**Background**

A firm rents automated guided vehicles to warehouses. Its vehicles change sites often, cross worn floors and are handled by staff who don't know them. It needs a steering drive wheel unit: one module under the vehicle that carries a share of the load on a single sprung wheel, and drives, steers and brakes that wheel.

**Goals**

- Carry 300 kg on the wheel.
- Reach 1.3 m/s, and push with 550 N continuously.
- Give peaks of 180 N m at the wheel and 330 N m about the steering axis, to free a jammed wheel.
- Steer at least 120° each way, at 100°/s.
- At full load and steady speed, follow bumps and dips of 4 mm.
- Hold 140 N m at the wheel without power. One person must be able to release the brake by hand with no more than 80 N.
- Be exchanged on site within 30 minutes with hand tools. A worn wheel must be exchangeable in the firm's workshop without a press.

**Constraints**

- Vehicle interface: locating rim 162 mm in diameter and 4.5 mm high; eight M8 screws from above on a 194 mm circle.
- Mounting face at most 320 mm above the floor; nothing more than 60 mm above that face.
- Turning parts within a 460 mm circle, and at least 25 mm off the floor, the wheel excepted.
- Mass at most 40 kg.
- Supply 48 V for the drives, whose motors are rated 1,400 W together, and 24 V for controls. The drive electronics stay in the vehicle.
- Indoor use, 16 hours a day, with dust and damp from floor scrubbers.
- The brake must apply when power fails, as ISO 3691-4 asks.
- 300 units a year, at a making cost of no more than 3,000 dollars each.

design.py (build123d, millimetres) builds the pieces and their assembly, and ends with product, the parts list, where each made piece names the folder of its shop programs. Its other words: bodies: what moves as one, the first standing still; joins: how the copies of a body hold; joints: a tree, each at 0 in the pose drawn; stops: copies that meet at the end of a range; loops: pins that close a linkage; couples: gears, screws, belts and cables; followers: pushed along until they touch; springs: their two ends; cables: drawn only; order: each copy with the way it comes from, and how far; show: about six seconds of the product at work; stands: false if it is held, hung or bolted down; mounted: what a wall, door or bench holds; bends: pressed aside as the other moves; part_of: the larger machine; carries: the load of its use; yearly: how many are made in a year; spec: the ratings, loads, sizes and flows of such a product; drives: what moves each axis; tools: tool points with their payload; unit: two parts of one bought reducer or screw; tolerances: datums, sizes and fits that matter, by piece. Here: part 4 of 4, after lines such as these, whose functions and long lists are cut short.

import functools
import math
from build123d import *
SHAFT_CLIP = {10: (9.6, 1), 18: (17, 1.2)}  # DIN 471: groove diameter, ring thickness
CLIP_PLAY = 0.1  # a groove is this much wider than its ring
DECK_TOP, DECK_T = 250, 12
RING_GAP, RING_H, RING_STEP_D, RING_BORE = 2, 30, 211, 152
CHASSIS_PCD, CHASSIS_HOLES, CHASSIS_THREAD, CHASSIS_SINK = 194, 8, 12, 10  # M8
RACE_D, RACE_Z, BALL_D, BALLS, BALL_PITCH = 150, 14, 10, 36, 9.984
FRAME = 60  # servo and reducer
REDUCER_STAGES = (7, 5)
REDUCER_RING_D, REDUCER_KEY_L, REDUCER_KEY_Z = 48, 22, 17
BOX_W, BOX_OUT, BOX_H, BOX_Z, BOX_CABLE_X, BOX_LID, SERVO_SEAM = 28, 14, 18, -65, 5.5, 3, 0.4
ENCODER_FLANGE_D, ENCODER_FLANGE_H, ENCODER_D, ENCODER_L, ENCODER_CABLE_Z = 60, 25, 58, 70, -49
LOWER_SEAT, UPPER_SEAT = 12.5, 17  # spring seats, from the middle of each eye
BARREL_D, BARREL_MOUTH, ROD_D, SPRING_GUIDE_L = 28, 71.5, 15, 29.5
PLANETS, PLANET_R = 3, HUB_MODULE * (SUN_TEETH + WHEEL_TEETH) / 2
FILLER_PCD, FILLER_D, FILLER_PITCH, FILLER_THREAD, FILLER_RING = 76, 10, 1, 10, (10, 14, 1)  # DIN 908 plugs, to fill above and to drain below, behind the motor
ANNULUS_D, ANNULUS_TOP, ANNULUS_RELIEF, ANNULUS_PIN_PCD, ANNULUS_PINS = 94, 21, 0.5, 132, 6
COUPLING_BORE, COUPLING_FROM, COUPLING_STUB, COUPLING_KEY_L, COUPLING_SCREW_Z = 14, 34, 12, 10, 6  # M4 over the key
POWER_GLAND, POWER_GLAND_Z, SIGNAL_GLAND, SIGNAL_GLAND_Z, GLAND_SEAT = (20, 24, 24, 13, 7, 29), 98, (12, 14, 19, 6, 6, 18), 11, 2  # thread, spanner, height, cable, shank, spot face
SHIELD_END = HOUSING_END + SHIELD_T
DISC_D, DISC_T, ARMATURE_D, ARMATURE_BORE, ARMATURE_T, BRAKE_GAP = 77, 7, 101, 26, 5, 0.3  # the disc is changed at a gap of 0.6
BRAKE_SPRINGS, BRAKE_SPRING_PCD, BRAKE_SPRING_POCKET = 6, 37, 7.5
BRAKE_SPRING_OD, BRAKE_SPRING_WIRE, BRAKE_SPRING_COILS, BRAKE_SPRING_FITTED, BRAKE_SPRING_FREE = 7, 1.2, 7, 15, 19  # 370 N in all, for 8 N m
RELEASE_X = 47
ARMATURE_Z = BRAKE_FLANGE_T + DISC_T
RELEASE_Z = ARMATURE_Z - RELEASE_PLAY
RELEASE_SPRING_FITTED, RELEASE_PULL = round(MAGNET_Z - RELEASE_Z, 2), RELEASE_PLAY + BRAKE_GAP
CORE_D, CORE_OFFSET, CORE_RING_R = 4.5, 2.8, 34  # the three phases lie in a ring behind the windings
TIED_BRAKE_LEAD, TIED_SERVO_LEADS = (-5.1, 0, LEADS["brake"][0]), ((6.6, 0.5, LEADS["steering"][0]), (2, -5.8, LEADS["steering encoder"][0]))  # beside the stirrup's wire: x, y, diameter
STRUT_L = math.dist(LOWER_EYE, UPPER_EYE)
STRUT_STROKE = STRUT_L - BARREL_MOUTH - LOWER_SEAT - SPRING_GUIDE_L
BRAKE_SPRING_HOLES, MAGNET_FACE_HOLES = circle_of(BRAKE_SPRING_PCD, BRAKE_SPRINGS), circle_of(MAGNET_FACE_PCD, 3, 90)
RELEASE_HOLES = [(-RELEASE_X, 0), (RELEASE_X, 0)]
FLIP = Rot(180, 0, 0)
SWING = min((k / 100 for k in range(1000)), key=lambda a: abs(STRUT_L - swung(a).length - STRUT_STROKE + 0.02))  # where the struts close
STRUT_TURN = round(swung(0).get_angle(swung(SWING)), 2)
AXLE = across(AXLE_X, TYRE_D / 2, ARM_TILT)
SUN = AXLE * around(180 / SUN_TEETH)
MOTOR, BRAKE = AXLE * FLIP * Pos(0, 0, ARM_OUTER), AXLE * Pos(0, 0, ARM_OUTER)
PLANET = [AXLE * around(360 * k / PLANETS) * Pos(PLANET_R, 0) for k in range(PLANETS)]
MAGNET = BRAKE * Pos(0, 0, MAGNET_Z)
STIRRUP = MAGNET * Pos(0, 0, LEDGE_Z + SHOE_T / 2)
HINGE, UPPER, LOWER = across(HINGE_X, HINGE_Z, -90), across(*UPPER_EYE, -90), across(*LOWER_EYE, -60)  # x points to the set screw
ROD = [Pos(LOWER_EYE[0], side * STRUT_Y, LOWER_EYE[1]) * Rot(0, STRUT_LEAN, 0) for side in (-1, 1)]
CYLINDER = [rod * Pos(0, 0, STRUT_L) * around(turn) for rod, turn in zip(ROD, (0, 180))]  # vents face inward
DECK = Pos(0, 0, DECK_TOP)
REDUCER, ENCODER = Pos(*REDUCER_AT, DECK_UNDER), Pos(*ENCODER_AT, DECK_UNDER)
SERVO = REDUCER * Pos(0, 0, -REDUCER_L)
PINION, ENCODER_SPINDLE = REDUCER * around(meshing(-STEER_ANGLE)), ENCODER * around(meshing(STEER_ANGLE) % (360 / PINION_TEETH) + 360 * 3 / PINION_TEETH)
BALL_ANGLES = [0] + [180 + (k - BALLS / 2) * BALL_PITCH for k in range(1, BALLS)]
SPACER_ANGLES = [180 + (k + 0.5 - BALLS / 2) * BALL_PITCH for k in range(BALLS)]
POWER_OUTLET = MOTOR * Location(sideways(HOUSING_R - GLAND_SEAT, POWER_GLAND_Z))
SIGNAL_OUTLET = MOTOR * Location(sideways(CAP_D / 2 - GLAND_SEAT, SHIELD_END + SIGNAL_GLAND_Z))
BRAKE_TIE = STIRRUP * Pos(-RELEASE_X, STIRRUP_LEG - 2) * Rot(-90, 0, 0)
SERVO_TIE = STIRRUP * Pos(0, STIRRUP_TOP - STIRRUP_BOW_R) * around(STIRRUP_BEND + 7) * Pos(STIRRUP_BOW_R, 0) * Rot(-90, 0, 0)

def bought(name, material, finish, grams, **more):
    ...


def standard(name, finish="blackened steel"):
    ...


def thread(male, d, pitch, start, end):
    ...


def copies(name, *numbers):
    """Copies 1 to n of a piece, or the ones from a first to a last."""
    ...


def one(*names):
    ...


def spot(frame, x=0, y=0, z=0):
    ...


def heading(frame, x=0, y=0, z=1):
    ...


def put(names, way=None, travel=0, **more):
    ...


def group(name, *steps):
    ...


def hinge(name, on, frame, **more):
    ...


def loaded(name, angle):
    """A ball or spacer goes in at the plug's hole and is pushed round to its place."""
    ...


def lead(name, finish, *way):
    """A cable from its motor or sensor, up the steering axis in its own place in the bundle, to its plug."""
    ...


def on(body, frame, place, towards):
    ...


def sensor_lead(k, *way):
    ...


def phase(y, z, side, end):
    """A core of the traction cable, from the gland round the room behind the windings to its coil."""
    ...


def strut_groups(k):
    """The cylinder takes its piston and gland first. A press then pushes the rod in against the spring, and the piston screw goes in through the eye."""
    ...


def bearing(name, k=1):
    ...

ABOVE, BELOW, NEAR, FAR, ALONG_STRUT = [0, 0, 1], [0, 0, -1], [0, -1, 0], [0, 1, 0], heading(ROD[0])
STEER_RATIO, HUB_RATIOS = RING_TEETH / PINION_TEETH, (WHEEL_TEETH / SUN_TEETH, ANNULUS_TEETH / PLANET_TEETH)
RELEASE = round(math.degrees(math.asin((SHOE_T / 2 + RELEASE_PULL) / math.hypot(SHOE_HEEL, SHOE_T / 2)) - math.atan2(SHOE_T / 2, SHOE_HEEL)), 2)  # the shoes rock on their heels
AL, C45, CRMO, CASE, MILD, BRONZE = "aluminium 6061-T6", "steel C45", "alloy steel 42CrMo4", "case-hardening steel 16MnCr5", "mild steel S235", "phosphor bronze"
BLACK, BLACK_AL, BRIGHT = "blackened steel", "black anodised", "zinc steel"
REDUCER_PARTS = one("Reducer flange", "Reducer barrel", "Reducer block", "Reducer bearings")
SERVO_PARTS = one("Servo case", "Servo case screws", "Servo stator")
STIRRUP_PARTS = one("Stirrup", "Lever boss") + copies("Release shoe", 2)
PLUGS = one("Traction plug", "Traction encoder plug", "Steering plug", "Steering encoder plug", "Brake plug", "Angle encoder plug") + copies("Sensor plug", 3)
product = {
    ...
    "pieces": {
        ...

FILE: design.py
        "Wave washer": bought("wave spring washer for bearing 6202, 34.6 x 29 x 0.4, 60 N", "spring steel", "bright steel", 0.9, flexible=True),
        "Hinge bush": bought("flanged composite bush 20 x 23 x 21.5, flange 30", "steel with bronze and PTFE lining", "tin-plated steel", 20),
        "Eye bush": bought("wrapped composite bush 18 x 20 x 20", "steel with bronze and PTFE lining", "dark grey steel", 9),
        "Ball": standard("BALL 10", "steel"),
        "Ball spacer": bought("slewing ring spacer for 10 mm balls, nylon", "pa66", "natural white nylon", 0.2),
        "Raceway seal": bought("slewing ring lip seal 145 x 153 x 3, nbr", "rubber", "dark grey rubber", 4),
        "Top seal": bought("slewing ring lip seal 137 x 153 x 3.5, nbr, made 2 % under for its groove", "rubber", "grey rubber", 12),
        "Hub seal": bought("rotary shaft seal 135 x 150 x 7, type A, nbr", "rubber", "black rubber", 35),
        "Tail seal": bought("rotary shaft seal 10 x 26 x 7, type A, nbr", "rubber", "black rubber", 6),
        "Sun seal": bought("rotary shaft seal 15 x 26 x 7, type A, nbr", "rubber", "black rubber", 5),
        "Filler plug": bought("screw plug with collar and hexagon socket, DIN 908 M10 x 1", "steel", BRIGHT, 7.3, threads=[thread(True, FILLER_D, FILLER_PITCH, (0, 0, 0), (0, 0, -8))]),
        "Filler ring": bought("sealing ring DIN 7603 A 10 x 14 x 1, copper", "copper", "copper", 0.6),
        "Bump buffer": bought("hollow elastomer spring 22.5 x 15 x 13, polyurethane 80 Shore A", "polyurethane rubber", "#c8922e plastic", 3),
        "Rebound buffer": bought("hollow elastomer spring 20 x 14.5 x 12, polyurethane 85 Shore A", "polyurethane rubber", "#c8922e plastic", 2),
        "Release washer": bought("small plain washer ISO 7092 M4, 4.3 x 8 x 0.5", "steel", BRIGHT, 0.14),
        "Grease nipple": bought("funnel grease nipple M6, DIN 3405 A, straight", "zinc steel", BRIGHT, 1.5, threads=[thread(True, 6, 1, (0, 0, -5.5), (0, 0, 0))]),
        "Grommet": bought("rubber grommet for a 50 mm hole, 50 x 42, 2 mm panel", "rubber", "black rubber", 11),
        "Power gland": bought("brass EMC cable gland M20 x 1.5, cable 7 to 13 mm, IP68", "brass", "nickel", 47, threads=[thread(True, POWER_GLAND[0], 1.5, (0, 0, 0), (0, 0, -POWER_GLAND[4]))]),
        "Signal gland": bought("brass cable gland M12 x 1.5, cable 3 to 6.5 mm, IP68", "brass", "nickel", 15, threads=[thread(True, SIGNAL_GLAND[0], 1.5, (0, 0, 0), (0, 0, -SIGNAL_GLAND[4]))]),
        "Traction plug": bought("keyed circular cable plug, 29 mm insert, 3 contacts for 50 A and 6 mm2, 2 signal contacts", "pa66", "black plastic", 70),
        "Steering plug": bought("cable plug M12, L-coded, 4 poles, 63 V 16 A", "pa66", "black plastic", 25),
        **{name: bought(f"cable plug M12, {kind}", "pa66", "black plastic", 23) for name, kind in (("Traction encoder plug", "A-coded, 12 poles"), ("Steering encoder plug", "A-coded, 8 poles"), ("Brake plug", "B-coded, 5 poles, 4 A"), ("Angle encoder plug", "A-coded, 5 poles"))},
        "Sensor plug": bought("cable plug M8, A-coded, 3 poles", "pa66", "black plastic", 6),
        **{name: bought("cable tie 3.6 x 140, nylon, 180 N", "pa66", "natural white nylon", 0.7, flexible=True) for name in ("Brake lead tie", "Servo lead tie", "Anchor tie", "Bundle tie")},
        "Board spacer": bought("round spacer M3 x 4, bore 3.2, outside 6, nylon", "pa6", "natural white nylon", 0.1),
        **{name: bought(f"parallel key DIN6885 A {w} x {w} x {length}, steel C45", C45, "bright steel", grams) for name, w, length, grams in (("Pinion key", 5, REDUCER_KEY_L, 4.1), ("Coupling key", 5, COUPLING_KEY_L, 1.8), ("Planet key", 4, 10, 1.2), ("Brake key", 3, 10, 0.7))},
        **{name: bought(f"shaft circlip DIN 471 {d} x {SHAFT_CLIP[d][1]}, groove {SHAFT_CLIP[d][0]} x {SHAFT_CLIP[d][1] + CLIP_PLAY:.1f}", "spring steel", BLACK, grams) for name, d, grams in (("Outer circlip", 18, 1.1), ("Inner circlip", 18, 1.1), ("Sun circlip", 10, 0.4), ("Hub circlip", 10, 0.4))},
        "Tail bearing circlip": bought("bore circlip DIN 472 26 x 1.2, groove 27.2 x 1.3", "spring steel", BLACK, 1.6),
        **{name: standard(f"ISO4762 {size}") for name, size in (("Ring screw", "M8x30"), ("Block screw", "M8x16"), ("Bracket screw", "M8x20"), ("Arm screw", "M8x20"), ("Motor screw", "M8x25"), ("Hub screw", "M6x60"), ("Piston screw", "M6x16"), ("Reducer screw", "M5x16"),
                                                                 ("Servo screw", "M5x16"), ("Brake flange screw", "M5x16"), ("Pinion screw", "M5x12"), ("Encoder screw", "M4x16"), ("Clamp screw", "M4x12"), ("Cap screw", "M3x20"), ("Board screw", "M3x10"))},
        **{name: standard(size, BRIGHT) for name, size in (("Tie screw", "ISO4762 M5x120"), ("Brake screw", "ISO4762 M5x45"), ("Release bolt", "ISO4762 M4x25"), ("Guide screw", "ISO7380 M5x10"), ("Anchor screw", "ISO7380 M5x10"), ("Brake washer", "ISO7089 M5"))},
        **{name: standard(f"ISO4026 {size}") for name, size in (("Shaft set screw", "M6x10"), ("Stator screw", "M6x10"), ("Block set screw", "M6x6"), ("Gear set screw", "M4x10"), ("Coupling screw", "M4x6"))},
        **{name: standard(f"ISO2338 {size}", "steel") for name, size in (("Dowel", "6x16"), ("Plug pin", "4x24"), ("Gear pin", "4x14"))},
    },
    "bodies": {
        "chassis": one("Ring gear") + copies("Bundle tie", 2) + PLUGS,  # the first tie only hangs on the bundle, which twists along its whole length
        "deck": one("Deck", "Inner ring", "Loading plug", "Plug pin", "Grease nipple", "Raceway seal", "Top seal", "Stop pin", "Cable anchor", "Anchor tie", "Cable guide", "Grommet", "Strut block", "Hinge bracket", "Encoder flange", "Encoder can", "Hinge pin", "Upper shaft", "Block set screw", "Shaft set screw", "Reducer cap") + REDUCER_PARTS + SERVO_PARTS
        + [c for name, n in (("Ball", BALLS), ("Ball spacer", BALLS), ("Ring screw", 8), ("Guide screw", 4), ("Anchor screw", 2), ("Sensor", 3), ("Sensor nut", 3), ("Dowel", 4), ("Block screw", 6), ("Bracket screw", 4), ("Reducer screw", 4), ("Servo screw", 4), ("Encoder screw", 3), ("Outer circlip", 2), ("Inner circlip", 2)) for c in copies(name, n)],
        "pinion": one("Pinion", "Reducer output", "Pinion key", "Pinion washer", "Pinion screw"),
        "reducer stage": one("Reducer carrier"),
        "steering rotor": one("Servo rotor", "Reducer input", "Clamp screw"),
        "encoder": one("Encoder gear", "Encoder shaft", "Gear set screw"),
        "arms": one("Brake arm", "Motor arm", "Lower shaft", "Arm spacer", "Brake plate", "Motor plate", "Sun seal", "Tail bearing outer", "Tail bearing circlip", "Tail seal", "Motor flange", "Motor housing", "Motor shield", "Motor cap", "Stator", "Windings", "Stator screw",
                    "Front bearing outer", "Rear bearing outer", "Wave washer", "Encoder board", "Power gland", "Signal gland", "Brake flange", "Brake magnet", "Brake coil", "Dust band") + ["Shaft set screw-2"] + copies("Outer circlip", 3, 4)
        + [c for name, n in (("Arm screw", 12), ("Hinge bush", 2), ("Wheel bearing inner", 2), ("Hub sleeve", 3), ("Hub screw", 3), ("Filler plug", 2), ("Filler ring", 2), ("Needle bearing", 6), ("Thrust shim", 6), ("Board spacer", 3), ("Board screw", 3), ("Cap screw", 3), ("Tie screw", 4), ("Motor screw", 4),
                             ("Brake flange screw", 3), ("Brake spacer", 3), ("Brake spring", BRAKE_SPRINGS), ("Release spring", 2), ("Brake washer", 3), ("Brake screw", 3)) for c in copies(name, n)],
        **{f"cylinder {k}": [f"Strut cylinder-{k}", f"Rod gland-{k}", f"Bump buffer-{k}", *copies("Eye bush", 2 * k - 1, 2 * k)] for k in (1, 2)},
        **{f"rod {k}": [f"{name}-{k}" for name in ("Strut rod", "Spring guide", "Strut spring", "Rebound buffer", "Strut piston", "Piston screw")] + copies("Eye bush", 2 * k + 3, 2 * k + 4) for k in (1, 2)},
        "wheel": one("Rim", "Tyre", "Internal gear") + copies("Gear pin", ANNULUS_PINS) + copies("Wheel bearing outer", 2) + copies("Hub seal", 2),
        **{f"planet {k}": [f"Planet {name}-{k}" for name in ("pinion", "wheel", "key")] for k in (1, 2, 3)},
        "traction rotor": one("Sun shaft", "Tail bearing inner", "Coupling spider", "Motor shaft", "Rotor", "Front bearing inner", "Rear bearing inner", "Magnet holder", "Sense magnet", "Brake key", "Brake hub", "Brake disc")
        + [c for name in ("Coupling hub", "Coupling screw", "Coupling key", "Sun circlip", "Hub circlip") for c in copies(name, 2)],
        "armature": one("Armature"),
        "release bolts": copies("Release pivot", 2) + copies("Release bolt", 2) + copies("Release washer", 2),
        "stirrup": STIRRUP_PARTS + one("Brake lead tie", "Servo lead tie"),
    },
    "joins": [  # all screws, the stop pin and both rod glands also take medium thread lock
        *[[a, b, "press"] for a, b in (("Plug pin-1", "Inner ring-1"), ("Stator-1", "Motor housing-1"), ("Hinge bush-1", "Brake arm-1"), ("Hinge bush-2", "Motor arm-1"),
                                       ("Tail seal-1", "Brake plate-1"), ("Sun seal-1", "Motor plate-1"), ("Tail bearing inner-1", "Sun shaft-1"), ("Front bearing inner-1", "Motor shaft-1"), ("Rear bearing inner-1", "Motor shaft-1"), ("Dust band-1", "Brake magnet-1"), ("Reducer cap-1", "Reducer block-1"))],
        *[[c, "Deck-1", "press"] for c in copies("Dowel", 4)],
        *[[c, seat, "press"] for c in copies("Gear pin", ANNULUS_PINS) for seat in one("Rim", "Internal gear")],
        *[[c, "Rim-1", "press"] for c in copies("Wheel bearing outer", 2) + copies("Hub seal", 2)],
        *[[f"Needle bearing-{k}", "Brake plate-1" if k <= PLANETS else "Motor plate-1", "press"] for k in range(1, 2 * PLANETS + 1)],
        *[[f"Planet wheel-{k}", f"Planet pinion-{k}", "press"] for k in (1, 2, 3)],
        *[[f"{name}-{k}", f"{seat}-{k}", "press"] for name, seat in (("Spring guide", "Strut rod"), ("Rebound buffer", "Strut rod"), ("Bump buffer", "Strut cylinder")) for k in (1, 2)],
        *[[c, eye, "press"] for k, eye in enumerate(copies("Strut cylinder", 2) + copies("Strut rod", 2)) for c in copies("Eye bush", 2 * k + 1, 2 * k + 2)],
        *[[a, b, "glue"] for a, b in (("Rotor-1", "Motor shaft-1"), ("Magnet holder-1", "Motor shaft-1"), ("Sense magnet-1", "Magnet holder-1"), ("Brake coil-1", "Brake magnet-1"))],
        *[[f"Release bolt-{k}", f"Release pivot-{k}", "glue"] for k in (1, 2)],  # set with a feeler gauge on the bench, and held by thread lock
        *[[c, "Stirrup-1", "solder"] for c in STIRRUP_PARTS[1:]],  # silver brazed by torch, below the steel's tempering heat
        *[[c, seat, "snap"] for clips, seat in ((copies("Outer circlip", 2) + copies("Inner circlip", 2), "Upper shaft-1"), (copies("Outer circlip", 3, 4), "Lower shaft-1"), (copies("Sun circlip", 2) + copies("Hub circlip", 2), "Sun shaft-1"),
                                                (one("Tail bearing circlip"), "Brake plate-1")) for c in clips],
        ["Tyre-1", "Rim-1", "overmould"], ["Reducer input-1", "Servo rotor-1", "clamp"],
        ["Brake lead tie-1", "Stirrup-1", "tie"], ["Servo lead tie-1", "Stirrup-1", "tie"], ["Anchor tie-1", "Cable anchor-1", "tie"],
    ],
    "tolerances": {"together": [["Rim", "Internal gear"]]},
    "joints": [
        hinge("steer", "chassis", DECK, moves="deck", range=[-140, 140]),  # the controller's range; the limit sensors and the stop pin lie beyond it
        hinge("pinion", "deck", REDUCER), hinge("reducer stage", "deck", REDUCER * Pos(0, 0, -30)), hinge("steering rotor", "deck", SERVO), hinge("encoder", "deck", ENCODER),
        hinge("suspension", "deck", HINGE * FLIP, moves="arms", range=[0, SWING], holds_by="load"),
        *[hinge(f"cylinder {k}", "deck", ROD[k - 1] * Pos(0, 0, STRUT_L) * Rot(-90, 0, 0), range=[0, STRUT_TURN]) for k in (1, 2)],
        *[{"name": f"rod {k}", "type": "slide", "on": f"cylinder {k}", "moves": f"rod {k}", "at": spot(CYLINDER[k - 1], z=-BARREL_MOUTH), "axis": ALONG_STRUT, "range": [0, round(STRUT_STROKE, 2)]} for k in (1, 2)],
        hinge("wheel", "arms", AXLE), *[hinge(f"planet {k}", "arms", PLANET[k - 1]) for k in (1, 2, 3)], hinge("traction rotor", "arms", AXLE),
        {"name": "brake", "type": "slide", "on": "arms", "moves": "armature", "at": spot(BRAKE, z=ARMATURE_Z), "axis": NEAR, "range": [0, BRAKE_GAP]},
        {"name": "release pull", "type": "slide", "on": "arms", "moves": "release bolts", "at": spot(MAGNET, RELEASE_X), "axis": NEAR, "range": [0, RELEASE_PULL]},
        hinge("release", "release bolts", STIRRUP * Rot(0, 90, 0), moves="stirrup", range=[0, RELEASE], holds_by="hand"),
    ],
    "loops": [*[{"between": [f"rod {k}", "arms"], "at": spot(ROD[k - 1]), "axis": FAR} for k in (1, 2)]],
    "stops": [
        {"joint": "suspension", "at": 0, "between": ["Rebound buffer-1", "Rod gland-1"]}, {"joint": "suspension", "at": SWING, "between": ["Spring guide-1", "Strut cylinder-1"]},
        {"joint": "brake", "at": 0, "between": ["Armature-1", "Brake disc-1"]}, {"joint": "brake", "at": BRAKE_GAP, "between": ["Armature-1", "Brake magnet-1"]},
    ],
    "followers": [{"joint": "release pull", "between": ["Release shoe-1", "Brake magnet-1"], "toward": -1}, {"joint": "brake", "between": ["Armature-1", "Release washer-1"], "toward": -1}],
    "bends": [[f"{name}-{k}", f"{other}-{k}"] for name, other in (("Bump buffer", "Strut piston"), ("Rebound buffer", "Rod gland")) for k in (1, 2)],
    "couples": [
        {"follows": "pinion", "drive": "steer", "ratio": STEER_RATIO, "between": ["Pinion-1", "Ring gear-1"]},
        {"follows": "encoder", "drive": "steer", "ratio": STEER_RATIO, "between": ["Encoder gear-1", "Ring gear-1"]},
        {"follows": "reducer stage", "drive": "pinion", "ratio": REDUCER_STAGES[1], "between": ["Reducer carrier-1", "Reducer output-1"], "unit": True},
        {"follows": "steering rotor", "drive": "reducer stage", "ratio": REDUCER_STAGES[0], "between": ["Reducer input-1", "Reducer carrier-1"], "unit": True},
        *[{"follows": f"planet {k}", "drive": "wheel", "ratio": HUB_RATIOS[1], "between": [f"Planet pinion-{k}", "Internal gear-1"]} for k in (1, 2, 3)],
        {"follows": "traction rotor", "drive": "planet 1", "ratio": -HUB_RATIOS[0], "between": ["Sun shaft-1", "Planet wheel-1"]},
    ],
    "springs": [
        *[{"copy": f"Strut spring-{k}", "from": [f"rod {k}", spot(ROD[k - 1], z=LOWER_SEAT)], "to": [f"cylinder {k}", spot(CYLINDER[k - 1], z=-UPPER_SEAT)]} for k in (1, 2)],
        *[{"copy": f"Brake spring-{k}", "from": ["armature", spot(MAGNET, *p, -BRAKE_GAP)], "to": ["arms", spot(MAGNET, *p, BRAKE_SPRING_FITTED - BRAKE_GAP)]} for k, p in enumerate(BRAKE_SPRING_HOLES, 1)],
        *[{"copy": f"Release spring-{k}", "from": ["release bolts", spot(BRAKE, *p, RELEASE_Z)], "to": ["arms", spot(MAGNET, *p)]} for k, p in enumerate(RELEASE_HOLES, 1)],
    ],
    "drives": [
        {"joint": "steer", "by": ["Servo stator-1", "Servo rotor-1"], "rated": 170, "peak": 330, "speed": 120},  # 1.27 N m x 148 x 0.9; the drive limits the peak to what the reducer bears, twice its rating
        {"joint": "wheel", "by": ["Stator-1", "Rotor-1"], "rated": 63, "peak": 180, "speed": 855, "brake": True},  # 3.2 N m x 21 x 0.94; 1.5 m/s
    ],
    # Supplies, all from the vehicle's controller, where the drives and fuses stand. Every lead is torsion cable for 90 C and has a plug of its own:
    #   48 V battery, 25 A (70 A for seconds), fuse 32 A: traction drive -> traction cable 3 x 6 + 2 x 0.25 mm2, 39 A in the bundle -> windings and thermistor; its screen -> gland and housing
    #   48 V battery, 11 A (22 A for seconds), fuse 15 A: steering drive -> steering cable 4 x 1.5 mm2, 16 A in the bundle -> servo
    #   24 V converter, 1.1 A, fuse 2 A: brake output of the traction drive -> brake lead 2 x 0.5 mm2 -> brake coil
    #   24 V converter, 0.2 A, fuse 1 A: absolute encoder (CAN) and three sensors (inputs for left limit, zero, right limit); these conduct over the empty track, so a broken lead reads as a limit
    #   5 V from each drive, 0.2 A: traction encoder cable -> encoder board; steering encoder cable -> servo
    # The vehicle's stop button opens both drives' safe-torque-off inputs and the 24 V of the brake, which its springs then close.
    "cables": [
        phase(CORE_D / 2 + 0.1, -CORE_OFFSET / 2, 1, 90), phase(-CORE_D / 2 - 0.1, -CORE_OFFSET / 2, -1, 90), phase(0, CORE_OFFSET, 1, 120),
        lead("traction", "black rubber", on("arms", POWER_OUTLET, (0, 0, -POWER_GLAND[4]), (0, 0, 1)), on("arms", POWER_OUTLET, (0, 0, POWER_GLAND[2]), (0, 0, 1)), ("arms", (122, 113, 113), (-0.05, -1, 0.1)), ("arms", (87, 74, 138), (-0.8, 0, 0.6)),
             ("arms", (46, 78, 171), (-0.8, -0.1, 0.6)), ("deck", (7, 36, 220), (-0.25, -0.9, 0.25))),
        lead("traction encoder", "black rubber", on("arms", MOTOR, (16, 0, SHIELD_END + SIGNAL_GLAND_Z), (1, 0, 0)), on("arms", SIGNAL_OUTLET, (0, 0, SIGNAL_GLAND[2] + 1), (0, 0, 1)), ("arms", (78, 179, 119), (0.5, -0.65, 0.55)), ("arms", (72, 140, 148), (-0.4, -0.8, 0.4)),
             ("arms", (30, 100, 182), (-0.65, -0.6, 0.45)), ("deck", (-6, 52, 212), (-0.25, -0.85, 0.45)), ("deck", (-9, 15, 235), (0, -0.7, 0.7))),
        lead("steering", "black rubber", on("deck", SERVO, (BOX_CABLE_X, -(FRAME + BOX_OUT) / 2, BOX_Z + BOX_H - 4), (0, 0, 1)), on("deck", SERVO, (BOX_CABLE_X, -(FRAME + BOX_OUT) / 2, BOX_Z + BOX_H + 2), (0, 0, 1)), ("deck", (85, -131, 147), (-0.9, 0.25, 0.35)),
             on("stirrup", SERVO_TIE, (*TIED_SERVO_LEADS[0][:2], 0), (0, 0, 1)), ("deck", (22, -74, 188), (-0.3, 0.55, 0.75)), ("deck", (14, -35, 220), (-0.15, 0.8, 0.55))),
        lead("steering encoder", "black rubber", on("deck", SERVO, (-BOX_CABLE_X, -(FRAME + BOX_OUT) / 2, BOX_Z + BOX_H - 4), (0, 0, 1)), on("deck", SERVO, (-BOX_CABLE_X, -(FRAME + BOX_OUT) / 2, BOX_Z + BOX_H + 2), (0, 0, 1)), ("deck", (76, -132, 142), (-0.9, 0.25, 0.35)),
             on("stirrup", SERVO_TIE, (*TIED_SERVO_LEADS[1][:2], 0), (0, 0, 1)), ("deck", (11, -80, 186), (-0.35, 0.55, 0.75)), ("deck", (3, -37, 223), (-0.05, 0.8, 0.55))),
        lead("brake", "black rubber", on("arms", MAGNET, (6.7, -36.7, 7), (-1, -1, 0)), on("arms", MAGNET, (-4, -47.2, 7), (-1, -1, 0)), on("arms", MAGNET, (-24, -50.5, 7), (-0.9, 0.4, 0)), on("arms", MAGNET, (-48, -26, 8), (-0.5, 0.85, 0.05)), on("arms", MAGNET, (-55.5, 0, 11), (0, 1, 0.1)),
             on("stirrup", BRAKE_TIE, (*TIED_BRAKE_LEAD[:2], 0), (0, 0, 1)), ("deck", (-41, -90, 162), (0.35, 0.4, 0.85)), ("deck", (-26, -68, 196), (0.35, 0.55, 0.75)), ("deck", (-14, -28, 224), (0.2, 0.8, 0.55))),
        lead("angle encoder", "grey plastic", on("deck", ENCODER, (-ENCODER_D / 2 - 1.5, 0, ENCODER_CABLE_Z), (-1, 0, 0)), ("deck", (42, 84, 199), (-0.5, -0.7, 0.5)), ("deck", (20, 30, 229), (-0.35, -0.85, 0.4))),
        sensor_lead(1, ("deck", (-19, -70, 212), (0.3, 0.95, 0)), ("deck", (-9, -24, 234), (0.1, 0.75, 0.65))),
        sensor_lead(2, ("deck", (-2, -86, 211), (-0.1, 1, 0)), ("deck", (-3.5, -22, 230), (0, 0.75, 0.65))),
        sensor_lead(3, ("deck", (18, -71, 212), (-0.45, 0.9, 0)), ("deck", (4, -24, 224), (-0.15, 0.8, 0.55))),
    ],
    "order": [
        group("inner ring", put("Inner ring-1"), put("Raceway seal-1", BELOW, 15), put("Top seal-1", ABOVE, 15)),
        group("slewing ring", put("Ring gear-1"), put("@inner ring", ABOVE, 50),
              *[step for k in range(BALLS, 0, -1) for step in (loaded(f"Ball spacer-{k}", SPACER_ANGLES[k - 1]), loaded(f"Ball-{k}", BALL_ANGLES[k - 1]))],
              put("Loading plug-1", [-1, 0, 0], 35), put("Plug pin-1", ABOVE, 35), put("Grease nipple-1", ABOVE, 20)),
        group("cable guide", put("Cable guide-1"), put("Grommet-1", ABOVE, 15)),
        group("steering drive", put(REDUCER_PARTS + one("Reducer output", "Reducer carrier", "Reducer input")), put(SERVO_PARTS + one("Servo rotor"), BELOW, 50), put(copies("Servo screw", 4), BELOW, 80), put("Clamp screw-1", FAR, 45), put("Reducer cap-1", FAR, 10),
              put("Pinion key-1", heading(PINION, 1, 0, 0), 15)),
        *[group(f"planet {k}", put(f"Planet pinion-{k}"), put(f"Planet key-{k}", heading(PLANET[k - 1], 1, 0, 0), 15), put(f"Planet wheel-{k}", FAR, 35), put(f"Thrust shim-{k}", NEAR, 20), put(f"Thrust shim-{k + PLANETS}", FAR, 20)) for k in (1, 2, 3)],  # grease holds the shims
        group("wheel", put("Rim-1"), put("Tyre-1", in_place="poured"), put(bearing("Wheel", 2), FAR, 35), put("Hub seal-2", FAR, 25)),  # the tyre is pressed and cured onto the rim
        group("brake plate", put("Brake plate-1"), put(copies("Needle bearing", 3), FAR, 35)),
        group("rotor", put("Motor shaft-1"), put(one("Rotor"), FAR, 100), put(bearing("Front"), NEAR, 40), put(bearing("Rear"), FAR, 30), put("Magnet holder-1", FAR, 15), put("Sense magnet-1", FAR, 10),
              put("Coupling key-2", heading(SUN, 1, 0, 0), 15), put("Coupling hub-2", NEAR, 20), put("Coupling screw-2", heading(SUN, 1, 0, 0), 15)),
        group("motor shield", put("Motor shield-1"), put("Wave washer-1", NEAR, 25)),
        group("motor", put("Motor housing-1"), put(one("Stator", "Windings"), FAR, 110), put(one("Stator screw", "Power gland"), heading(POWER_OUTLET), 20), put("Motor flange-1", NEAR, 30), put("@rotor", FAR, 150),
              put("@motor shield", FAR, 30), put(copies("Tie screw", 4), FAR, 130), put(copies("Board spacer", 3), FAR, 15), put("Encoder board-1", FAR, 15), put(copies("Board screw", 3), FAR, 20), put("Motor cap-1", FAR, 25), put(copies("Cap screw", 3), FAR, 35), put("Signal gland-1", heading(SIGNAL_OUTLET), 20)),
        group("stirrup", put("Stirrup-1"), put(copies("Release shoe", 2), heading(STIRRUP, 0, -1, 0), 15), put("Lever boss-1", heading(STIRRUP, 0, 1, 0), 15), put("Release pivot-1", heading(STIRRUP, -1, 0, 0), 15), put("Release pivot-2", heading(STIRRUP, 1, 0, 0), 15)),
        group("brake", put("Brake magnet-1"), put("Brake coil-1", FAR, 25), put(copies("Brake spring", BRAKE_SPRINGS), FAR, 25), put("Armature-1", FAR, 15), put("@stirrup", NEAR, 25),
              put(copies("Release spring", 2), FAR, 15), put(copies("Release washer", 2), FAR, 10), put(copies("Release bolt", 2), FAR, 35), put(copies("Brake spacer", 3), FAR, 15), put("Dust band-1", FAR, 25)),
        group("brake arm", put("Brake arm-1"), put("Hinge bush-1", FAR, 30)), group("motor arm", put("Motor arm-1"), put("Hinge bush-2", NEAR, 30)),
        # All teeth are meshed while the hub is open, and the brake plate then slides in by hand. The tail bearing is pushed on by its inner ring, and the shaft's seals go on last, over a thimble
        group("swing unit", put("Motor plate-1"), put(copies("Needle bearing", 4, 6), NEAR, 25), put(copies("Hub sleeve", 3), NEAR, 15), put("@wheel", NEAR, 75), *[put(f"@planet {k}", NEAR, 70) for k in (1, 2, 3)], put("Sun shaft-1", FAR, 135),
              put("Internal gear-1", NEAR, 90), put("Gear pin-1", NEAR, 45), put(copies("Gear pin", 2, ANNULUS_PINS), NEAR, 45), put(bearing("Wheel"), NEAR, 85), put("Hub seal-1", NEAR, 70), put("Sun circlip-1", NEAR, 70), put("@brake plate", NEAR, 85), put(copies("Hub screw", 3), NEAR, 70),
              put(bearing("Tail"), NEAR, 70), put("Sun circlip-2", NEAR, 60), put("Tail bearing circlip-1", NEAR, 60), put("Tail seal-1", NEAR, 60), put("Sun seal-1", FAR, 30), put(copies("Filler ring", 2), FAR, 10), put(copies("Filler plug", 2), FAR, 20),
              put("Coupling key-1", heading(SUN, 1, 0, 0), 8), put("Coupling hub-1", FAR, 20), put("Coupling screw-1", heading(SUN, 1, 0, 0), 15),
              put("@motor arm", FAR, 40), put(copies("Arm screw", 7, 12), FAR, 40), put("Arm spacer-1", NEAR, 80), put("Lower shaft-1", NEAR, 240), put("Shaft set screw-2", heading(LOWER, 1, 0, 0), 20),
              put("@brake arm", NEAR, 100), put(copies("Arm screw", 6), NEAR, 40), put("Coupling spider-1", FAR, 25), put("@motor", FAR, 40), put(copies("Motor screw", 4), FAR, 150),
              put("Hub circlip-1", NEAR, 30), put("Brake key-1", heading(SUN, 1, 0, 0), 15), put("Brake hub-1", NEAR, 30), put("Hub circlip-2", NEAR, 15), put("Brake flange-1", NEAR, 40), put(copies("Brake flange screw", 3), NEAR, 35), put("Brake disc-1", NEAR, 25),
              put("@brake", NEAR, 30), put(copies("Brake washer", 3), NEAR, 15), put(copies("Brake screw", 3), NEAR, 60)),
        *strut_groups(1), *strut_groups(2),
        put("Deck-1"), put(copies("Dowel", 4), BELOW, 20), put("Stop pin-1", ABOVE, 25), put("Cable anchor-1", BELOW, 35), put(copies("Anchor screw", 2), BELOW, 20),
        put(one("Strut block", "Hinge bracket"), BELOW, 20), put(copies("Block screw", 6) + copies("Bracket screw", 4), ABOVE, 35),
        put("@steering drive", BELOW, 45), put(copies("Reducer screw", 4), ABOVE, 30), put(one("Encoder flange", "Encoder can", "Encoder shaft"), BELOW, 45), put(copies("Encoder screw", 3), ABOVE, 30),
        put("@slewing ring", ABOVE, 40), put(copies("Ring screw", 8), ABOVE, 50), put("Pinion-1", ABOVE, 45), put("Pinion washer-1", ABOVE, 20), put("Pinion screw-1", ABOVE, 25),
        put("Encoder gear-1", ABOVE, 40), put("Gear set screw-1", heading(ENCODER_SPINDLE, 1, 0, 0), 25), put(copies("Sensor", 3), BELOW, 25), put(copies("Sensor nut", 3), BELOW, 25),
        put("Upper shaft-1", NEAR, 200), put("Block set screw-1", BELOW, 15), put("Inner circlip-1", NEAR, 55), put("Inner circlip-2", FAR, 55),
        put("@swing unit", BELOW, 160), put("Hinge pin-1", FAR, 130), put("Shaft set screw-1", BELOW, 20), put("@strut 1", NEAR, 60), put("@strut 2", FAR, 60),
        put(["Outer circlip-1", "Outer circlip-3"], NEAR, 15), put(["Outer circlip-2", "Outer circlip-4"], FAR, 15), put("Anchor tie-1", in_place="tied"), put("@cable guide", ABOVE, 20), put(copies("Guide screw", 4), ABOVE, 20),
        put(one("Brake lead tie", "Servo lead tie") + copies("Bundle tie", 2), in_place="tied"), put(PLUGS, BELOW, 20),
    ],
    "show": [
        {"move": {"brake": BRAKE_GAP}, "seconds": 0.2},
        {"move": {"wheel": 240}, "seconds": 1.3, "steady": True},
        {"move": {"steer": 140, "wheel": 420}, "seconds": 1.5},
        {"move": {"suspension": SWING, "wheel": 500}, "seconds": 0.6},
        {"move": {"suspension": 0, "wheel": 580}, "seconds": 0.6},
        {"move": {"steer": -90, "wheel": 800}, "seconds": 2},
        {"move": {"steer": 0, "wheel": 900}, "seconds": 1},
        {"move": {"brake": 0}, "seconds": 0.2},
    ],
    "tools": [{"on": "Ring gear-1", "at": [0, 0, DECK_TOP + RING_GAP + RING_H], "payload_kg": 300}],
    "carries": [{"on": ["Tyre-1"], "newtons": 3300, "way": ABOVE}],  # the rated 300 kg and its own weight
    "stands": False, "mounted": ["Ring gear-1"], "part_of": "automated guided vehicle",
    "spec": {"grams": 32000,
             "volts": 48, "watts": 1400, "mates": [["Ring gear-1", f"PCD {CHASSIS_PCD}"]],
             "loads": [{"joint": "wheel", "newton_metres": 180}, {"joint": "steer", "newton_metres": 330}]},
}
